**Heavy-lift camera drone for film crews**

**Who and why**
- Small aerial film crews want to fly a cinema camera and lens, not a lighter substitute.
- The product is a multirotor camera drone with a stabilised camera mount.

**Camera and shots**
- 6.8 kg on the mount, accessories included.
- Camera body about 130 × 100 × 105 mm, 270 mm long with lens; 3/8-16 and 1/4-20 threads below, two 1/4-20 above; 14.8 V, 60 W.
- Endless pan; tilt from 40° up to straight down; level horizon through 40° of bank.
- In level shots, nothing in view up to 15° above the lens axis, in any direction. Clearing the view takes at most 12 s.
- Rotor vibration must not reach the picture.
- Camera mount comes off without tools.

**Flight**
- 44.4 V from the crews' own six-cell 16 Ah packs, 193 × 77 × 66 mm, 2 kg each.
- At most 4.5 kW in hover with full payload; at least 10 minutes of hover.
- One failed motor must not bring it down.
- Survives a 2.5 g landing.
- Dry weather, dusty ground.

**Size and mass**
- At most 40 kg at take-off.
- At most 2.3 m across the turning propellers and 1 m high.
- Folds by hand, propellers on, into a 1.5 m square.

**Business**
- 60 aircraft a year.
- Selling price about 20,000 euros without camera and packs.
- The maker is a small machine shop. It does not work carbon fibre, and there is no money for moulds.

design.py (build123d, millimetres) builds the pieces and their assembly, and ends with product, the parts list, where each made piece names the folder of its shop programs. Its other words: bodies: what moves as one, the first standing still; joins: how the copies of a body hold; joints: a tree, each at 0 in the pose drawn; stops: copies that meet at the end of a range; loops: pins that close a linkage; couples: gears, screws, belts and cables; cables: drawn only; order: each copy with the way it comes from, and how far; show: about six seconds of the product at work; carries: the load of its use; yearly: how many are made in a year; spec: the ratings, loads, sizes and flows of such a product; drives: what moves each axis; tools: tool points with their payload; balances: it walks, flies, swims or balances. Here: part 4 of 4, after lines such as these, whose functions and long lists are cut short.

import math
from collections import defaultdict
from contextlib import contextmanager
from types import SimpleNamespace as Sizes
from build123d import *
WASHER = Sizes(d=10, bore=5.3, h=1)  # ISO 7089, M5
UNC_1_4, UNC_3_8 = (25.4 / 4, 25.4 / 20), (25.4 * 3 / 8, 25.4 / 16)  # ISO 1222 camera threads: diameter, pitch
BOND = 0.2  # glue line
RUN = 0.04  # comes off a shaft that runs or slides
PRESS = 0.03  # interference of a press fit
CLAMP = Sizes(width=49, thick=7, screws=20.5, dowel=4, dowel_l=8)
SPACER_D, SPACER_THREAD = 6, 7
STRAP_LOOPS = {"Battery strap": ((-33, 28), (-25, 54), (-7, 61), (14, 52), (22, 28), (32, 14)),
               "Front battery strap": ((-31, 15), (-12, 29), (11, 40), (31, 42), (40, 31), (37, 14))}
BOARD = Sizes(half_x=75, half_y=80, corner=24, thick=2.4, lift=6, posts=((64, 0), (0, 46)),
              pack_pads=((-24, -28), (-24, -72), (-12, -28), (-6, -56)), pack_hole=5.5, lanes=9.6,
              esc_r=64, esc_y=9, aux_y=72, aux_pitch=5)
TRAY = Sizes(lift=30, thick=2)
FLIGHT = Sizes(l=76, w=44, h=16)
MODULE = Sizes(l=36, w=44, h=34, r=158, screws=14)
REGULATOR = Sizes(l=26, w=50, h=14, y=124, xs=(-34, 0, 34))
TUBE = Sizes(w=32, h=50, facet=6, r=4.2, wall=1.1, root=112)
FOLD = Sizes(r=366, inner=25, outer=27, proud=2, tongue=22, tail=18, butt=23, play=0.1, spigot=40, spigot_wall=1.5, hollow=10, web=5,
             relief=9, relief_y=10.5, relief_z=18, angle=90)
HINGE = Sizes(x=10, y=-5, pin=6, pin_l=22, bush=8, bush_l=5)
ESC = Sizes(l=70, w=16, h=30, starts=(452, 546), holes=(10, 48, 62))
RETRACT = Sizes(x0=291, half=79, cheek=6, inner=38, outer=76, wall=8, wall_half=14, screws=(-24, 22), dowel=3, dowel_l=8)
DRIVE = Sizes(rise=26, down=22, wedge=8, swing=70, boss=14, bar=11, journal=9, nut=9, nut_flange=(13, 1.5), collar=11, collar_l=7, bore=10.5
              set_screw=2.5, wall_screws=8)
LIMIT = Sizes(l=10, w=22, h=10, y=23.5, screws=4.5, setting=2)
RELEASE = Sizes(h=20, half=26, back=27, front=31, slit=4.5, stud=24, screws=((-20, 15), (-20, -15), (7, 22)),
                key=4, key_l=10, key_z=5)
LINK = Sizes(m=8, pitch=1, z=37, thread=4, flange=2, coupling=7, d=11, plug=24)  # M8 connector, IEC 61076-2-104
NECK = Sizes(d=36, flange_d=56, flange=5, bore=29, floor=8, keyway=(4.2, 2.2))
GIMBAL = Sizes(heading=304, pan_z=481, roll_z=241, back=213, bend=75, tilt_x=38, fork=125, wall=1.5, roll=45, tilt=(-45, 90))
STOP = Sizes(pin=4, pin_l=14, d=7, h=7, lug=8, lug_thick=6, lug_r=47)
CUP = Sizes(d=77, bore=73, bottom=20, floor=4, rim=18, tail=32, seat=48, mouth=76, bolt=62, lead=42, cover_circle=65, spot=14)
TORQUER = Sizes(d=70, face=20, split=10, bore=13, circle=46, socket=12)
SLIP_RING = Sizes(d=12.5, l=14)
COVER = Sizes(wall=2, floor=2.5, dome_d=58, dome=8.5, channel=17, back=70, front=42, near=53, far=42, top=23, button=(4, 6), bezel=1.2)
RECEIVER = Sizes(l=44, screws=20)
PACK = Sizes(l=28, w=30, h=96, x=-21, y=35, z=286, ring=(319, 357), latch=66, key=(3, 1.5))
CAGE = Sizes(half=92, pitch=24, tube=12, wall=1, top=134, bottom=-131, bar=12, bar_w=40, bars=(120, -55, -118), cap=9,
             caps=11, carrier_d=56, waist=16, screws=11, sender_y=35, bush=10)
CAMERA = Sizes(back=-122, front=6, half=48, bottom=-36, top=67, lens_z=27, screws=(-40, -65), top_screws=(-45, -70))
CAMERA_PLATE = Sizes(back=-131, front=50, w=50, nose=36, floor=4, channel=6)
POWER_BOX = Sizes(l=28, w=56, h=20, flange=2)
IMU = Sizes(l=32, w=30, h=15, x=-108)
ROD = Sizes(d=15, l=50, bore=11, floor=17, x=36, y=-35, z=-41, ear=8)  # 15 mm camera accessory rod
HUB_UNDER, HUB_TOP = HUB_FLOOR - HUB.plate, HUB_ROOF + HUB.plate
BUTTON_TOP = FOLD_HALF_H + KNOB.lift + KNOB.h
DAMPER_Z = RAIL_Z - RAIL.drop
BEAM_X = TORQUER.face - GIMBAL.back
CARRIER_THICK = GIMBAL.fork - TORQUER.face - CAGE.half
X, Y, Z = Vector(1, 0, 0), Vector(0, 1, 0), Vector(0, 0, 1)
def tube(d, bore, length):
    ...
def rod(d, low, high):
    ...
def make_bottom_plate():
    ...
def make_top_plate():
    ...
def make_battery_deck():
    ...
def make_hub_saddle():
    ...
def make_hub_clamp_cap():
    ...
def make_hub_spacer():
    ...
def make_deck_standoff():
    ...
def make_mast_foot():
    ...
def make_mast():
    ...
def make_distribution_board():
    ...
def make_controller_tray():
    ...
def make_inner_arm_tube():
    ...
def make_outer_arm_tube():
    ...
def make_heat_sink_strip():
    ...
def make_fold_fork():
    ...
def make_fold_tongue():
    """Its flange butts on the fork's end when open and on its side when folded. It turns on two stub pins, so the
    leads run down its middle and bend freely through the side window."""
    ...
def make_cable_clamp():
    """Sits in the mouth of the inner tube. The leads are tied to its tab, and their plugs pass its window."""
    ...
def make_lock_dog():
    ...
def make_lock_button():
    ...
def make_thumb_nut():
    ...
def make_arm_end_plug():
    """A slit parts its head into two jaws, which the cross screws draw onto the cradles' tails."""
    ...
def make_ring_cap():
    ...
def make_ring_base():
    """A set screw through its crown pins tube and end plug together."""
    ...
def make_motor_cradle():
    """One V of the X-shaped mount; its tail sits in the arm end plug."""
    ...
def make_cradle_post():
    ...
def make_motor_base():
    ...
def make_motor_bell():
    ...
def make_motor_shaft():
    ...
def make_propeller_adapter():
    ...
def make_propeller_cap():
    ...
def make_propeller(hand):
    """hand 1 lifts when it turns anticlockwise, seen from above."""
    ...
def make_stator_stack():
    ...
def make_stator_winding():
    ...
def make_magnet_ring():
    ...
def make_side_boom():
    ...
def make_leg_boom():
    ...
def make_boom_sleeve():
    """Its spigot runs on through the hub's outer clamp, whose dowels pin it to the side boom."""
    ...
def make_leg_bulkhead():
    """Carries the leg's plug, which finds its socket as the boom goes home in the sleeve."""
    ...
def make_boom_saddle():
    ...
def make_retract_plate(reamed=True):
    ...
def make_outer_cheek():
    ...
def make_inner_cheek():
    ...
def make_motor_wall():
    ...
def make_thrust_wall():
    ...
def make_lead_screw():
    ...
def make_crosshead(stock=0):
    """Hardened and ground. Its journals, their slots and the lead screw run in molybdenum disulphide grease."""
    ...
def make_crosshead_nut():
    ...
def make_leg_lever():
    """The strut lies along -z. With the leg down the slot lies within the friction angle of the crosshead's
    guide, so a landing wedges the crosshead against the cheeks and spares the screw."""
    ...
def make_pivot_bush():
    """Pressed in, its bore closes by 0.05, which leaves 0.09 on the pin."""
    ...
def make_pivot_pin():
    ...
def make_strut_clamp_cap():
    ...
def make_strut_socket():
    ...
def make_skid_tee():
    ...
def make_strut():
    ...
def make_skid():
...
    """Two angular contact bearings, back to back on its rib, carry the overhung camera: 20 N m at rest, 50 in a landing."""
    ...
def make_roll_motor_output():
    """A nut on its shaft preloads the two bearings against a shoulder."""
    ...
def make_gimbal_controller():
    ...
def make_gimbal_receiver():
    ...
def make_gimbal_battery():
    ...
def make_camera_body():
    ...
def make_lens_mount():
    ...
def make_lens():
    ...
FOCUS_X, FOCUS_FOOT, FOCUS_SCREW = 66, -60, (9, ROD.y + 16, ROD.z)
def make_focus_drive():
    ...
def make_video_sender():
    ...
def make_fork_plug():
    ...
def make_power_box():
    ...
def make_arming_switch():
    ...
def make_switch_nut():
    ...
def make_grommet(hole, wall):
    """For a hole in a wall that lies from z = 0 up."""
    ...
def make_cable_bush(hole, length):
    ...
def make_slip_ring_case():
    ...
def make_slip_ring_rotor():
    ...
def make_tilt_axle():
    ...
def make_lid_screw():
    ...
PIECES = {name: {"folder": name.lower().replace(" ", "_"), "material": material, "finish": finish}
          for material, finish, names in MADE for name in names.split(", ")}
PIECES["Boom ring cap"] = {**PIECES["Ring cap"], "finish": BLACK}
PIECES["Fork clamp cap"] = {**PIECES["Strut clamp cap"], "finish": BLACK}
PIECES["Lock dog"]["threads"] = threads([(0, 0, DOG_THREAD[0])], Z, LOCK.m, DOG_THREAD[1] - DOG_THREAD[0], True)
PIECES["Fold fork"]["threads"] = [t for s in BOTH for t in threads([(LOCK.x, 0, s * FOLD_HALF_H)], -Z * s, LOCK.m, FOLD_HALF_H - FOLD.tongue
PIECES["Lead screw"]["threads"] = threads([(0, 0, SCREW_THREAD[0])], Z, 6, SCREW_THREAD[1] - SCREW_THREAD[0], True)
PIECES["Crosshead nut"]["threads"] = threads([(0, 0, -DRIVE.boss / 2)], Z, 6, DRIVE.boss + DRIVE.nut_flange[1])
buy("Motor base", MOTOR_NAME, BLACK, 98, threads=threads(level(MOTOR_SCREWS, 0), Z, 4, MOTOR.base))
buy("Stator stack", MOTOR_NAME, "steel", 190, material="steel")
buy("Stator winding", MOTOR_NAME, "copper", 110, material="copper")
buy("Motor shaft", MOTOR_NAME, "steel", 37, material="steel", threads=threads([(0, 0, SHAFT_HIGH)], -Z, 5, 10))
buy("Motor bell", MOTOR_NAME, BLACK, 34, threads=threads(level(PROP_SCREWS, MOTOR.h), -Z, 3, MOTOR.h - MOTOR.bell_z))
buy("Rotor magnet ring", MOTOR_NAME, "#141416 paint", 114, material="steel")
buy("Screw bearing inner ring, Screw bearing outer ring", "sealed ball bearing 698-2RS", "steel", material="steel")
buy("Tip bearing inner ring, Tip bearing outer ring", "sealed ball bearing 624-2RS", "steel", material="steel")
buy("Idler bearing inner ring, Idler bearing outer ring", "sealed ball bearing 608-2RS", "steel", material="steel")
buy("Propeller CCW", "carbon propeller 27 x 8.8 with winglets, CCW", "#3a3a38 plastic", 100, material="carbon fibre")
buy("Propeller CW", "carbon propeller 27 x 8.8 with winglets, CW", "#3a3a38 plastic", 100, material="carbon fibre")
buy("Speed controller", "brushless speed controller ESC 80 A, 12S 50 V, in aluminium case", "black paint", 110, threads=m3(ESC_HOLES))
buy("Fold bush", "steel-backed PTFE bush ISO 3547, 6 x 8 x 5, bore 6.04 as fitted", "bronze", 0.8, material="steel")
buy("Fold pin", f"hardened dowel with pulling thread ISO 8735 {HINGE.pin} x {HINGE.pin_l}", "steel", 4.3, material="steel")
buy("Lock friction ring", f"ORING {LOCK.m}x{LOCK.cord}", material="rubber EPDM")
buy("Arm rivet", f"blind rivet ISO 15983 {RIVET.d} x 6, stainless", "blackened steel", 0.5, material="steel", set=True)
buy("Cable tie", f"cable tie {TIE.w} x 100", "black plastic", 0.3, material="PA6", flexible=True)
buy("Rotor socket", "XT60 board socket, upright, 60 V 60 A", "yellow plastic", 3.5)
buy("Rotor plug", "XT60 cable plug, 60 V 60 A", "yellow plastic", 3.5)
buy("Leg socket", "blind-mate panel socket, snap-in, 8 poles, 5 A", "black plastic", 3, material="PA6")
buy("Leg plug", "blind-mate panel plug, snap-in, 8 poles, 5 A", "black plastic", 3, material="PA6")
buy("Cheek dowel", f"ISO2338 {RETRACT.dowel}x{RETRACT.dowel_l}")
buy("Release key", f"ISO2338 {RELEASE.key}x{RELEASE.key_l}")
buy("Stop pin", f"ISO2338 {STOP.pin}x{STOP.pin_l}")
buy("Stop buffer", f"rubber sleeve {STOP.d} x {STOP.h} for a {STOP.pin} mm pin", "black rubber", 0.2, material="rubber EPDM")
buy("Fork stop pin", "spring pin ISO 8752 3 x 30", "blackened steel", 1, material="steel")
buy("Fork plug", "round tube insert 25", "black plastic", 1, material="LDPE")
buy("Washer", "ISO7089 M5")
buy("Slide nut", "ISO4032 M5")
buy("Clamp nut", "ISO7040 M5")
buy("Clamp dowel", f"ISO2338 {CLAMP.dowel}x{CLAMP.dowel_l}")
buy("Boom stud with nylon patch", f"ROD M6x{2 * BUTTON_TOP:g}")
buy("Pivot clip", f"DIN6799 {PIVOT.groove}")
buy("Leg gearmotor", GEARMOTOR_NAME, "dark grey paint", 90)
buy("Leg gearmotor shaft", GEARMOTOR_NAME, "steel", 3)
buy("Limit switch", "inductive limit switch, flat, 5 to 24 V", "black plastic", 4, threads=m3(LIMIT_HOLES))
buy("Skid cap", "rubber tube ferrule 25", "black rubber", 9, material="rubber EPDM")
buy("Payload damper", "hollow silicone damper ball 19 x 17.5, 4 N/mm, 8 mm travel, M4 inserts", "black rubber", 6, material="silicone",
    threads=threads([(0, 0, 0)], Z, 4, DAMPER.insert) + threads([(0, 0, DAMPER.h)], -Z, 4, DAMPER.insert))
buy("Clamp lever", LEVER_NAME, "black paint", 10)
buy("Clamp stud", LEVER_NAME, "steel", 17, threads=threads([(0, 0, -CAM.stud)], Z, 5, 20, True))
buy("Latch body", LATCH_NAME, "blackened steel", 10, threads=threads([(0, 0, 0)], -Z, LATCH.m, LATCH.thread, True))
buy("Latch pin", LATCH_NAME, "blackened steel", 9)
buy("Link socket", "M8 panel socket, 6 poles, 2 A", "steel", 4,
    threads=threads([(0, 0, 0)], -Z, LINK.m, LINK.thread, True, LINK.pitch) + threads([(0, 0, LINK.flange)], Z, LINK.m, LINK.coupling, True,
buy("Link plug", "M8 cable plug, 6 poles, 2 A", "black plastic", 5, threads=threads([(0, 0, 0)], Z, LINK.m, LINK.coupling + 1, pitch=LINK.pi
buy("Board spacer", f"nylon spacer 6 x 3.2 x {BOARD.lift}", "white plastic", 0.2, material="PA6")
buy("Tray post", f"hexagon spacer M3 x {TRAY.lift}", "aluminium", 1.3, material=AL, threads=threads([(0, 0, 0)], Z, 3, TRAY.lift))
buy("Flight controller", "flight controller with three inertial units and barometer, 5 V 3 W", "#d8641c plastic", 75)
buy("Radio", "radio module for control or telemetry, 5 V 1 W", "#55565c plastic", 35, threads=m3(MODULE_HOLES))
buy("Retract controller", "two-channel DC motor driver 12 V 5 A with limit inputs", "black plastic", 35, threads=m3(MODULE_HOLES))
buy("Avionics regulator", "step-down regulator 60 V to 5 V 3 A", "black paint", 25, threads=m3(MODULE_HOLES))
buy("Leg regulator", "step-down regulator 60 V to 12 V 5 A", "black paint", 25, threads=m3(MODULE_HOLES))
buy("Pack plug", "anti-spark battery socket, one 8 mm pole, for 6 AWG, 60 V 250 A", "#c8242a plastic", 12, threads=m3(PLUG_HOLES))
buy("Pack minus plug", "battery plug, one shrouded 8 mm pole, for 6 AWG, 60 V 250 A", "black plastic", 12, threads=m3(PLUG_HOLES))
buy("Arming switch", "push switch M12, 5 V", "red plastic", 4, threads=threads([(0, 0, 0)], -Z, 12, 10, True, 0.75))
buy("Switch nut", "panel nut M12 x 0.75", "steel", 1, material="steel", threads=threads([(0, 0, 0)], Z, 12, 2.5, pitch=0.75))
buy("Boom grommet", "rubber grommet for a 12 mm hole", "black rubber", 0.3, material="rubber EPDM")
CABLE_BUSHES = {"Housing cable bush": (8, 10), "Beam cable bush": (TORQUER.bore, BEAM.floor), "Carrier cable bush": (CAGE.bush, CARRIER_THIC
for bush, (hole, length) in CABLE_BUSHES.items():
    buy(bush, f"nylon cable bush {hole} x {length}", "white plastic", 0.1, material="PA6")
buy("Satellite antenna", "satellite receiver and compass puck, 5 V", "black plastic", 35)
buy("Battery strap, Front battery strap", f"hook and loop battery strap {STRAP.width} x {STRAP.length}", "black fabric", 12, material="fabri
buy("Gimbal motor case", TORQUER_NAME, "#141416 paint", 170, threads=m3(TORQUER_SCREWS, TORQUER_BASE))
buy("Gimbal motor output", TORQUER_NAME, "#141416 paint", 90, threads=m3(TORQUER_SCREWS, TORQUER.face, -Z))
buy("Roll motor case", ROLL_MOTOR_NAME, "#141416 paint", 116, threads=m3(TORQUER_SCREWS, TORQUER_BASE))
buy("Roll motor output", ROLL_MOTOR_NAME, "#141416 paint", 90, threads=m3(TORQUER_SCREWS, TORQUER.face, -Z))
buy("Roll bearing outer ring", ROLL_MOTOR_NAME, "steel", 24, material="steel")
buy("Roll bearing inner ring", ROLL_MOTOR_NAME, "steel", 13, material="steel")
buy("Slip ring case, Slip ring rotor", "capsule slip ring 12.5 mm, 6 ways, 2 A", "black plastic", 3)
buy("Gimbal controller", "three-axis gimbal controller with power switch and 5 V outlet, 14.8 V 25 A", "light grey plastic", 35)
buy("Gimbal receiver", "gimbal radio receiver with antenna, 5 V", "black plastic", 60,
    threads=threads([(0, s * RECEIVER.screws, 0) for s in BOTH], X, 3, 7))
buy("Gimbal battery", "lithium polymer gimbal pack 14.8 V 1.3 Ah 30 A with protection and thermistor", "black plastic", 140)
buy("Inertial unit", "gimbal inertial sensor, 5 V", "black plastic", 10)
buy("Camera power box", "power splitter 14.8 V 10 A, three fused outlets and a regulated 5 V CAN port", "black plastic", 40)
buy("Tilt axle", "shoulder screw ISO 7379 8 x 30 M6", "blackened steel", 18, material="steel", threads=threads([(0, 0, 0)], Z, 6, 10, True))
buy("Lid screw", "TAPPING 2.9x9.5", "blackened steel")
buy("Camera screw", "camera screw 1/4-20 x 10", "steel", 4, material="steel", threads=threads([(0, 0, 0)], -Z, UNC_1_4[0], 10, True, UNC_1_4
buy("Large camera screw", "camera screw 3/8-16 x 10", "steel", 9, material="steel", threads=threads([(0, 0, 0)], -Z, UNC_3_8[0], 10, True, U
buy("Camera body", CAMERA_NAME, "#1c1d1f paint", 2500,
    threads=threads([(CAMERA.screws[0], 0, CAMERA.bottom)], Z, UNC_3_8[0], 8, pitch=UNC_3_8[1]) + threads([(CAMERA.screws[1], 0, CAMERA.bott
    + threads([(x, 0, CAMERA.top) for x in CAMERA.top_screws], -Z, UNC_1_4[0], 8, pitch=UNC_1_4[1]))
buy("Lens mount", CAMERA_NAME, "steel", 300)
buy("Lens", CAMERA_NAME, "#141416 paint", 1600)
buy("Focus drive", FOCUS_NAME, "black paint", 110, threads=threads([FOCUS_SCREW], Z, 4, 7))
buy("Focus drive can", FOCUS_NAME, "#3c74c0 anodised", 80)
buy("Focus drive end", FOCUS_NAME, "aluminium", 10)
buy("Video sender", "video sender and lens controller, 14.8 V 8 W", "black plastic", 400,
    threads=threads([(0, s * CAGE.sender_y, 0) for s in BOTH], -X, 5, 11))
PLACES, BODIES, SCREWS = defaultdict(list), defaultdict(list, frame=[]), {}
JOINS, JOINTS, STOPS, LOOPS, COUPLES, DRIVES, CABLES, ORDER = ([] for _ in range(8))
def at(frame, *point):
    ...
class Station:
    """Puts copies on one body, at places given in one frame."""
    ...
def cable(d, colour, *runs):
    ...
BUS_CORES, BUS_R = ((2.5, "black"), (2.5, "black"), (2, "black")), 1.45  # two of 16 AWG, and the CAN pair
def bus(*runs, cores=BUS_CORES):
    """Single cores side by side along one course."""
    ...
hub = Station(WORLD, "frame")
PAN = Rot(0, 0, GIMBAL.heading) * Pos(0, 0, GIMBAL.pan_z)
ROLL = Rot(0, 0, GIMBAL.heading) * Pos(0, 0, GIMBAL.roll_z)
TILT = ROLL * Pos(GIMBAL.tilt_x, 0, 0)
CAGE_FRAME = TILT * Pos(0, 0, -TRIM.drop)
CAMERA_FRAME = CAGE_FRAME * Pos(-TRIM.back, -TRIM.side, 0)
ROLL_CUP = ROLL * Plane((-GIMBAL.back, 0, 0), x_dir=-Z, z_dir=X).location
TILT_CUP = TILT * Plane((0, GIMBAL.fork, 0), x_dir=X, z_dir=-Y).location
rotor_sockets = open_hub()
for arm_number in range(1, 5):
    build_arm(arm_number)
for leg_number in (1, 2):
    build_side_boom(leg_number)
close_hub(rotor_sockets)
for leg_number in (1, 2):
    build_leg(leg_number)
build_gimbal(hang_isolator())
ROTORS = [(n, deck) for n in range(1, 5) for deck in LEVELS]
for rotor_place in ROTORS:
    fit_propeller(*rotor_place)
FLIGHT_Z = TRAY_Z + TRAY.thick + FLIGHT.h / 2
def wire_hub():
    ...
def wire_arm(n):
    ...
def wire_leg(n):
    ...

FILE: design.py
def wire_gimbal():
    pan, roll = Station(PAN, "pan"), Station(ROLL, "roll")
    tilt, cage, camera = (Station(frame, "tilt") for frame in (TILT, CAGE_FRAME, CAMERA_FRAME))
    roll_cup, tilt_cup = Station(ROLL_CUP, "pan"), Station(TILT_CUP, "roll")
    dome, socket, panel = -CUP.bottom - 5.5, TORQUER.socket, COVER.wall - COVER.near + 8
    bend_x, bend_z, lead = GIMBAL.bend - GIMBAL.back, -GIMBAL.bend, CUP.lead + 1
    neck_z = GIMBAL.pan_z + TORQUER.face

    def from_controller(x):
        return (x, -lead - 3, -10, -Z), (x, 12 - lead, dome, Y)

    cable(3.5, "black", (hub, (20, FLIGHT.w / 2, FLIGHT_Z, Y), (20, 68, FLIGHT_Z, Y), (20, 87, FLIGHT_Z - 19, -Z), (20, 87, HUB_UNDER, -Z),
                         (2, 72, DAMPER_Z + 4, -Z), (0, NECK.d / 2 + LINK.flange + LINK.plug, neck_z + LINK.z, -Y)))
    cable(2.5, "black", (hub, (0, NECK.d / 2 - LINK.thread, neck_z + LINK.z, -Y), (0, 0, neck_z + LINK.z - 14, -Z), (0, 0, neck_z + SLIP_RING.l, -Z)))
    cable(2.5, "black", (pan, *from_controller(0), (0, -12, dome, Y), (0, 0, dome + 12, Z), (0, 0, TORQUER.face - 5, Z)))
    bus((pan, *from_controller(3.6), (3.6, -26, dome, Y), (socket + 2.5, -6, dome + 1, X + Y)))
    bus((pan, *from_controller(-3.6), (-3.6, -17, dome, Y), (-20, 0, dome, -X), (9.5 - lead, 0, dome - 0.5, -X), (-lead, 0, dome + 9, Z), (-lead, 0, -7, Z),
         (-lead - 12, 0, 5, -X), (-CUP.mouth, 0, 5, -X), (bend_x, 0, 0, -X), (-GIMBAL.back, 0, bend_z, -Z)),
        (roll_cup, (-CUP.mouth, 0, 5, X), (-lead - 12, 0, 5, X), (-lead, 0, -7, -Z), (-lead, 0, dome + 9, -Z), (9.5 - lead, 0, dome - 0.5, X), (socket, 3, dome + 1, X)))
    bus((roll_cup, (socket, -3, dome + 1, -X), (0, 0, dome + 13, Z)),
        (roll, (BEAM_X, 0, 0, X), (BEAM_X + 12, 12, 0, Y), (BEAM_X + 7, 80, 0, Y), (BEAM_X + 20, 93, 0, X), (BEAM_X + 50, 95, -3, X),
         (GIMBAL.tilt_x - 92, GIMBAL.fork - 10, -17, X), (GIMBAL.tilt_x - 18, GIMBAL.fork - 10, -lead - 3, X)),
        (tilt_cup, (0, -lead - 3, dome + 14, -Z), (0, 11 - lead, dome, Y), (socket + 2.5, -6, dome + 1, X + Y)))
    bottom, box_x, box_y = CAGE.bars[2], (CAGE.waist + POWER_BOX.l) / 2 + 4, POWER_BOX.w / 2
    bus((tilt_cup, (socket, 0, dome + 1, -X), (0, 0, dome + 13, Z)),
        (tilt, (0, CAGE.half + CARRIER_THICK, 0, -Y), (0, CAGE.half - 10, 0, -Y), (20, 62, -20, X * 0.6 - Z)),
        (cage, (box_x + 6, 56, bottom + 28, -Z), (box_x, box_y, bottom, -Y)))
    imu_z, under = CAMERA.bottom - CAMERA_PLATE.floor - IMU.h + 3, bottom - POWER_BOX.h / 2

    def round_the_sender(y, wide):
        return cage, (box_x, y, bottom + POWER_BOX.h / 2, Z), (box_x - 6, wide - 16, bottom + 28, Y - X * 0.4), (-6, wide, bottom + 32, -X), (-70, wide, bottom + 36, -X)

    cable(2.5, "black", round_the_sender(19, 52), (camera, (IMU.x, IMU.w / 2 + 14, imu_z, -Y), (IMU.x, IMU.w / 2, imu_z, -Y)))
    cable(4, "black", round_the_sender(13, 47), (camera, (CAMERA.back, 24, imu_z - 12, -X - Y * 0.4), (CAMERA.back - 22, 12, imu_z + 11, Z), (CAMERA.back, 8, imu_z + 32, X)))
    cable(3, "black", (camera, (-84, -32, CAMERA.bottom, -Z)), (cage, (-80, -26, bottom + 31, -Z)))
    cable(3, "black", (cage, (box_x, -20, under, -Z), (box_x - 14, -22, under - 14, -X), (-38, -30, under - 14, -X), (-64, -30, bottom - 8, Z - X * 0.5)))
    cable(3, "black", (cage, (box_x, -20, bottom + POWER_BOX.h / 2, Z)), (camera, (FOCUS_X, ROD.y, FOCUS_FOOT + 5, X)))
    for s, over, port in ((-1, (-55, -24, 17, -Y), -53), (1, (-56, -6, 19.8, -Y), -47)):
        bus((pan, (PACK.x - GIMBAL.back + 8, s * (PACK.y - 9), PACK.z + PACK.h - GIMBAL.pan_z, Z),
             (bend_x - 56, s * 16, bend_z + 56, X + Z), (bend_x, s * 10, 12, X), (-CUP.mouth - 8, s * 10, 18, X), (-COVER.back, s * 10, 18, X),
             over, (port, panel, 15, -Y)), cores=BUS_CORES[:2])
    cable(2, "black", (pan, (COVER.front, -RECEIVER.screws, 10, -X - Y * 0.6), (16, panel, 10, -X - Y)))


wire_hub()
for arm_number in range(1, 5):
    wire_arm(arm_number)
for leg_number in (1, 2):
    wire_leg(leg_number)
wire_gimbal()


def copies(piece, shape):
    return [place * shape for place in PLACES[piece]]


def screws(kind):
    piece = f"{kind}, thread lock"
    return copies(piece, make_screw(*SCREWS[piece]))


if __name__ == "__main__":
    assembly = Compound(children=[
        *copies("Bottom plate", make_bottom_plate()),  # Bottom plate
        *copies("Hub saddle", make_hub_saddle()),  # Hub saddle
        *copies("Hub spacer", make_hub_spacer()),  # Hub spacer
        *copies("Rail hanger", make_rail_hanger()),  # Rail hanger
        *copies("Distribution board", make_distribution_board()),  # Distribution board
        *copies("Controller tray", make_controller_tray()),  # Controller tray
        *copies("Inner arm tube", make_inner_arm_tube()),  # Inner arm tube
        *copies("Fold fork", make_fold_fork()),  # Fold fork
        *copies("Cable clamp", make_cable_clamp()),  # Cable clamp
        *copies("Outer arm tube", make_outer_arm_tube()),  # Outer arm tube
        *copies("Heat sink strip", make_heat_sink_strip()),  # Heat sink strip
        *copies("Fold tongue", make_fold_tongue()),  # Fold tongue
        *copies("Arm end plug", make_arm_end_plug()),  # Arm end plug
        *copies("Ring base", make_ring_base()),  # Ring base
        *copies("Ring cap", make_ring_cap()),  # Ring cap
        *copies("Motor base", make_motor_base()),  # Motor base
        *copies("Motor shaft", make_motor_shaft()),  # Motor shaft
        *copies("Motor bell", make_motor_bell()),  # Motor bell
        *copies("Motor cradle", make_motor_cradle()),  # Motor cradle
        *copies("Cradle post", make_cradle_post()),  # Cradle post
        *copies("Lock dog", make_lock_dog()),  # Lock dog
        *copies("Lock button", make_lock_button()),  # Lock button
        *copies("Side boom", make_side_boom()),  # Side boom
        *copies("Boom sleeve", make_boom_sleeve()),  # Boom sleeve
        *copies("Hub clamp cap", make_hub_clamp_cap()),  # Hub clamp cap
        *copies("Top plate", make_top_plate()),  # Top plate

        *copies("Deck standoff", make_deck_standoff()),  # Deck standoff
        *copies("Mast foot", make_mast_foot()),  # Mast foot
        *copies("Battery deck", make_battery_deck()),  # Battery deck
        *copies("Mast", make_mast()),  # Mast
        *copies("Retract plate", make_retract_plate()),  # Retract plate
        *copies("Boom saddle", make_boom_saddle()),  # Boom saddle
        *copies("Crosshead", make_crosshead()),  # Crosshead
        *copies("Crosshead nut", make_crosshead_nut()),  # Crosshead nut
        *copies("Lead screw", make_lead_screw()),  # Lead screw
        *copies("Motor wall", make_motor_wall()),  # Motor wall
        *copies("Thrust wall", make_thrust_wall()),  # Thrust wall
        *copies("Inner cheek", make_inner_cheek()),  # Inner cheek
        *copies("Leg lever", make_leg_lever()),  # Leg lever
        *copies("Pivot bush", make_pivot_bush()),  # Pivot bush
        *copies("Strut socket", make_strut_socket()),  # Strut socket
        *copies("Outer cheek", make_outer_cheek()),  # Outer cheek
        *copies("Pivot pin", make_pivot_pin()),  # Pivot pin
        *copies("Strut", make_strut()),  # Strut
        *copies("Strut clamp cap", make_strut_clamp_cap()),  # Strut clamp cap
        *copies("Skid", make_skid()),  # Skid
        *copies("Skid tee", make_skid_tee()),  # Skid tee
        *copies("Leg boom", make_leg_boom()),  # Leg boom
        *copies("Leg bulkhead", make_leg_bulkhead()),  # Leg bulkhead
        *copies("Boom ring cap", make_ring_cap()),  # Boom ring cap
        *copies("Thumb nut", make_thumb_nut()),  # Thumb nut
        *copies("Gimbal plate", make_gimbal_plate()),  # Gimbal plate
        *copies("Quick release clamp", make_quick_release_clamp()),  # Quick release clamp
        *copies("Damper tray", make_damper_tray()),  # Damper tray
        *copies("Payload rail", make_payload_rail()),  # Payload rail
        *copies("Pan tube", make_pan_tube()),  # Pan tube
        *copies("Battery holder", make_battery_holder()),  # Battery holder
        *copies("Gimbal housing", make_gimbal_housing()),  # Gimbal housing
        *copies("Pan cover", make_pan_cover()),  # Pan cover
        *copies("Pan neck", make_pan_neck()),  # Pan neck
        *copies("Pan lid", make_pan_lid()),  # Pan lid
        *copies("Gimbal motor cover", make_gimbal_motor_cover()),  # Gimbal motor cover
        *copies("Roll beam", make_roll_beam()),  # Roll beam
        *copies("Roll beam lid", make_roll_beam_lid()),  # Roll beam lid
        *copies("Fork socket", make_fork_socket()),  # Fork socket
        *copies("Fork clamp cap", make_strut_clamp_cap()),  # Fork clamp cap
        *copies("Motor fork tube", make_motor_fork_tube()),  # Motor fork tube
        *copies("Idler fork tube", make_idler_fork_tube()),  # Idler fork tube
        *copies("Tilt carrier", make_tilt_carrier()),  # Tilt carrier
        *copies("Idler carrier", make_idler_carrier()),  # Idler carrier
        *copies("Tilt idler", make_tilt_idler()),  # Tilt idler
        *copies("Cage tube", make_cage_tube()),  # Cage tube
        *copies("Cage clamp cap", make_cage_clamp_cap()),  # Cage clamp cap
        *copies("Cage bar", make_cage_bar()),  # Cage bar
        *copies("Lens rod", make_lens_rod()),  # Lens rod
        *copies("Camera plate", make_camera_plate()),  # Camera plate
        *copies("Top bracket", make_top_bracket()),  # Top bracket
        *copies("Propeller adapter", make_propeller_adapter()),  # Propeller adapter
        *copies("Propeller cap", make_propeller_cap()),  # Propeller cap
        *copies("Clamp dowel", rod(CLAMP.dowel, 0, CLAMP.dowel_l)),  # Clamp dowel
        *copies("Radio", make_case(MODULE.l, MODULE.w, MODULE.h, MODULE_HOLES)),  # Radio
        *copies("Retract controller", make_case(MODULE.l, MODULE.w, MODULE.h, MODULE_HOLES)),  # Retract controller
        *copies("Avionics regulator", make_case(REGULATOR.l, REGULATOR.w, REGULATOR.h, MODULE_HOLES)),  # Avionics regulator
        *copies("Leg regulator", make_case(REGULATOR.l, REGULATOR.w, REGULATOR.h, MODULE_HOLES)),  # Leg regulator
        *copies("Board spacer", tube(SPACER_D, 3.2, BOARD.lift)),  # Board spacer
        *copies("Tray post", make_board_post(TRAY.lift)),  # Tray post
        *copies("Flight controller", make_case(FLIGHT.l, FLIGHT.w, FLIGHT.h)),  # Flight controller
        *copies("Speed controller", make_case(ESC.l, ESC.w, ESC.h, ESC_HOLES)),  # Speed controller
        *copies("Fold bush", tube(HINGE.bush + PRESS, HINGE.pin + RUN, HINGE.bush_l)),  # Fold bush
        *copies("Stator stack", make_stator_stack()),  # Stator stack
        *copies("Stator winding", make_stator_winding()),  # Stator winding
        *copies("Rotor magnet ring", make_magnet_ring()),  # Rotor magnet ring
        *copies("Fold pin", make_fold_pin()),  # Fold pin
        *copies("Lock friction ring", make_friction_ring()),  # Lock friction ring
        *copies("Arm rivet", make_blind_rivet()),  # Arm rivet
        *copies("Cable tie", make_cable_tie()),  # Cable tie
        *copies("Rotor socket", make_rotor_socket()),  # Rotor socket
        *copies("Rotor plug", make_rotor_plug()),  # Rotor plug
        *copies("Leg socket", make_leg_socket()),  # Leg socket
        *copies("Leg plug", make_leg_plug()),  # Leg plug
        *copies("Pack plug", make_pack_plug(True)),  # Pack plug
        *copies("Pack minus plug", make_pack_plug(False)),  # Pack minus plug
        *copies("Arming switch", make_arming_switch()),  # Arming switch
        *copies("Switch nut", make_switch_nut()),  # Switch nut
        *copies("Battery strap", make_strap(STRAP_LOOPS["Battery strap"])),  # Battery strap
        *copies("Front battery strap", make_strap(STRAP_LOOPS["Front battery strap"])),  # Front battery strap
        *copies("Satellite antenna", make_satellite_antenna()),  # Satellite antenna
        *copies("Limit switch", make_case(LIMIT.l, LIMIT.w, LIMIT.h, LIMIT_HOLES, 1)),  # Limit switch
        *copies("Screw bearing outer ring", make_bearing_ring("698", False)),  # Screw bearing outer ring
        *copies("Screw bearing inner ring", make_bearing_ring("698", True)),  # Screw bearing inner ring
        *copies("Tip bearing outer ring", make_bearing_ring("624", False)),  # Tip bearing outer ring
        *copies("Tip bearing inner ring", make_bearing_ring("624", True)),  # Tip bearing inner ring
        *copies("Leg gearmotor", make_gearmotor()),  # Leg gearmotor
        *copies("Leg gearmotor shaft", make_gearmotor_shaft()),  # Leg gearmotor shaft
        *copies("Pivot clip", make_e_clip()),  # Pivot clip
        *copies("Skid cap", make_skid_cap()),  # Skid cap
        *copies("Boom grommet", make_grommet(12, TUBE.wall)),  # Boom grommet
        *copies("Boom stud with nylon patch", rod(6, -2 * BUTTON_TOP, 0)),  # Boom stud with nylon patch
        *copies("Payload damper", make_damper()),  # Payload damper
        *copies("Housing cable bush", make_cable_bush(*CABLE_BUSHES["Housing cable bush"])),  # Housing cable bush
        *copies("Gimbal motor case", make_gimbal_motor_case()),  # Gimbal motor case
        *copies("Gimbal motor output", make_gimbal_motor_output()),  # Gimbal motor output
        *copies("Roll motor case", make_roll_motor_case()),  # Roll motor case
        *copies("Roll motor output", make_roll_motor_output()),  # Roll motor output
        *copies("Roll bearing outer ring", make_bearing_ring("7904", False)),  # Roll bearing outer ring
        *copies("Roll bearing inner ring", make_bearing_ring("7904", True)),  # Roll bearing inner ring
        *copies("Gimbal controller", make_gimbal_controller()),  # Gimbal controller
        *copies("Gimbal receiver", make_gimbal_receiver()),  # Gimbal receiver
        *copies("Slip ring case", make_slip_ring_case()),  # Slip ring case
        *copies("Slip ring rotor", make_slip_ring_rotor()),  # Slip ring rotor
        *copies("Lid screw", make_lid_screw()),  # Lid screw
        *copies("Gimbal battery", make_gimbal_battery()),  # Gimbal battery
        *copies("Beam cable bush", make_cable_bush(*CABLE_BUSHES["Beam cable bush"])),  # Beam cable bush
        *copies("Carrier cable bush", make_cable_bush(*CABLE_BUSHES["Carrier cable bush"])),  # Carrier cable bush
        *copies("Idler bearing outer ring", make_bearing_ring("608", False)),  # Idler bearing outer ring
        *copies("Idler bearing inner ring", make_bearing_ring("608", True)),  # Idler bearing inner ring
        *copies("Tilt axle", make_tilt_axle()),  # Tilt axle
        *copies("Inertial unit", make_case(IMU.l, IMU.w, IMU.h)),  # Inertial unit
        *copies("Camera body", make_camera_body()),  # Camera body
        *copies("Lens mount", make_lens_mount()),  # Lens mount
        *copies("Lens", make_lens()),  # Lens
        *copies("Large camera screw", make_camera_screw(UNC_3_8[0])),  # Large camera screw
        *copies("Camera screw", make_camera_screw(UNC_1_4[0])),  # Camera screw
        *copies("Focus drive", make_focus_drive()),  # Focus drive
        *copies("Focus drive can", rod(17, 0, 32)),  # Focus drive can
        *copies("Focus drive end", rod(16, 32, 42)),  # Focus drive end
        *copies("Video sender", make_video_sender()),  # Video sender
        *copies("Clamp lever", make_clamp_lever()),  # Clamp lever
        *copies("Clamp stud", make_clamp_stud()),  # Clamp stud
        *copies("Clamp nut", make_nut(locking=True)),  # Clamp nut
        *copies("Latch body", make_latch_body()),  # Latch body
        *copies("Latch pin", make_latch_pin()),  # Latch pin
        *copies("Release key", rod(RELEASE.key, 0, RELEASE.key_l)),  # Release key
        *copies("Link socket", make_link_socket()),  # Link socket
        *copies("Link plug", make_link_plug()),  # Link plug
        *copies("Cheek dowel", rod(RETRACT.dowel, 0, RETRACT.dowel_l)),  # Cheek dowel
        *copies("Stop pin", rod(STOP.pin, 0, STOP.pin_l)),  # Stop pin
        *copies("Stop buffer", tube(STOP.d, STOP.pin - BOND, STOP.h)),  # Stop buffer
        *copies("Fork stop pin", rod(3 + PRESS, -15, 15)),  # Fork stop pin
        *copies("Fork plug", make_fork_plug()),  # Fork plug
        *copies("Slide nut", make_nut()),  # Slide nut
        *copies("Washer", tube(WASHER.d, WASHER.bore, WASHER.h)),  # Washer
        *copies("Camera power box", make_power_box()),  # Camera power box
        *copies("Propeller CCW", make_propeller(1)),  # Propeller CCW
        *copies("Propeller CW", make_propeller(-1)),  # Propeller CW
        *screws("Set screw M3x4"),  # Set screw M3x4, thread lock
        *screws("Set screw M4x4"),  # Set screw M4x4, thread lock
        *screws("Set screw M4x8"),  # Set screw M4x8, thread lock
        *screws("Cap screw M3x12"),  # Cap screw M3x12, thread lock
        *screws("Cap screw M3x40"),  # Cap screw M3x40, thread lock
        *screws("Cap screw M4x12"),  # Cap screw M4x12, thread lock
        *screws("Cap screw M5x12"),  # Cap screw M5x12, thread lock
        *screws("Cap screw M5x16"),  # Cap screw M5x16, thread lock
        *screws("Cap screw M5x20"),  # Cap screw M5x20, thread lock
        *screws("Cap screw M5x25"),  # Cap screw M5x25, thread lock
        *screws("Button screw M3x6"),  # Button screw M3x6, thread lock
        *screws("Button screw M3x8"),  # Button screw M3x8, thread lock
        *screws("Button screw M3x10"),  # Button screw M3x10, thread lock
        *screws("Button screw M3x16"),  # Button screw M3x16, thread lock
        *screws("Button screw M3x30"),  # Button screw M3x30, thread lock
        *screws("Button screw M4x8"),  # Button screw M4x8, thread lock
        *screws("Button screw M4x10"),  # Button screw M4x10, thread lock
        *screws("Button screw M4x16"),  # Button screw M4x16, thread lock
        *screws("Countersunk screw M3x8"),  # Countersunk screw M3x8, thread lock
    ])


def flying(turns, **others):
    return {**{f"{deck} rotor {n}": 360 * turns for n, deck in ROTORS}, **others}


def both_legs(angle):
    return {f"leg retract {n}": angle for n in (1, 2)}


STOWED = {name: value for j in JOINTS for name, value in j.get("after", {}).items()}

product = {
    "name": "Coaxial octocopter camera drone",
    "yearly": 60,
    "pieces": PIECES, "bodies": BODIES, "joins": JOINS, "joints": JOINTS, "stops": STOPS, "loops": LOOPS, "couples": COUPLES,
    "drives": DRIVES, "order": ORDER,
    # 44.4 V, 100 A in hover and 400 A at the rotors' peak: two strings of two 6S flight packs. Each pole has a 250 A plug and a
    #   6 AWG lead to the distribution board, and carries 50 A in hover and 200 A at the peak. As is usual on such aircraft, the
    #   rotors' rail has no fuse or contactor. Each rotor motor, 50 A at its peak: an XT60 plug on the board, two 12 AWG leads to
    #   its speed controller, in braided sleeves, three 12 AWG phase leads, and a signal lead from the flight controller, without which it stops.
    # 5 V, 3 A twice: the avionics regulators, fused on the board, feed the flight controller, and by its leads the radios, the
    #   satellite antenna, the board's voltage tap and the arming switch, which stops all eight rotors (in flight the radio does).
    # 12 V, 5 A: the leg regulator, fused on the board, feeds the retract controller, which has a two-core lead to each leg's gear
    #   motor and a lead to each of its two limit switches, all through the connector in the boom sleeve. The lead screws lock
    #   themselves, so there is no brake.
    # 14.8 V, 20.6 A at the peak: the two gimbal packs, each on two 16 AWG cores, feed the 25 A gimbal controller. One bus (two
    #   16 AWG cores and CAN) goes to the pan motor, 5 A; one, 15.6 A, by the roll and tilt motors, each with its driver and encoder,
    #   to the camera power box. That has a fused lead each for camera (4.1 A), video sender (0.5 A) and focus motor (1 A), and
    #   gives the inertial unit 5 V. The receiver has 5 V from the controller; the flight controller's link comes by the plug on the
    #   neck and the slip ring.
    "cables": CABLES,
    "balances": True,
    "tools": [{"on": "Camera body-1", "at": at(TILT), "payload_kg": 1.8}],  # the gimbal's 6.8 kg less the 5 kg of camera gear on it
    "carries": [{"on": ["Battery deck-1"], "newtons": 80}],  # four flight packs
    "show": [{"move": flying(2), "seconds": 1},
             {"move": flying(6, **both_legs(DRIVE.swing), tilt=50), "seconds": 1.5},
             {"move": flying(10, pan=180, roll=25, tilt=-20), "seconds": 1.5},
             {"move": flying(14, **both_legs(0), pan=360, roll=0, tilt=0), "seconds": 1.5},
             {"move": {name: value + 14 * 360 * ("rotor" in name) for name, value in STOWED.items()}, "seconds": 0.5},
             {"move": {f"arm fold {n}": FOLD.angle for n in range(1, 5)}, "seconds": 1.5},
             {"move": {name: 0 for name in STOWED if "lock" in name}, "seconds": 0.5}],
    "spec": {"grams": 20800,
             "volts": 44.4, "watts": 4500,  # in hover, with packs and full payload
             "loads": [{"on": "Arm end plug-1", "newtons": 170, "way": [0, 0, 1]},  # a rotor pair at full thrust
                       {"joint": "leg retract 1", "newton_metres": 57},  # a landing at 2.5 g
                       {"on": "Camera plate-1", "newtons": 170, "way": [0, 0, -1]}]},  # the gimbal's rated load at 2.5 g
}
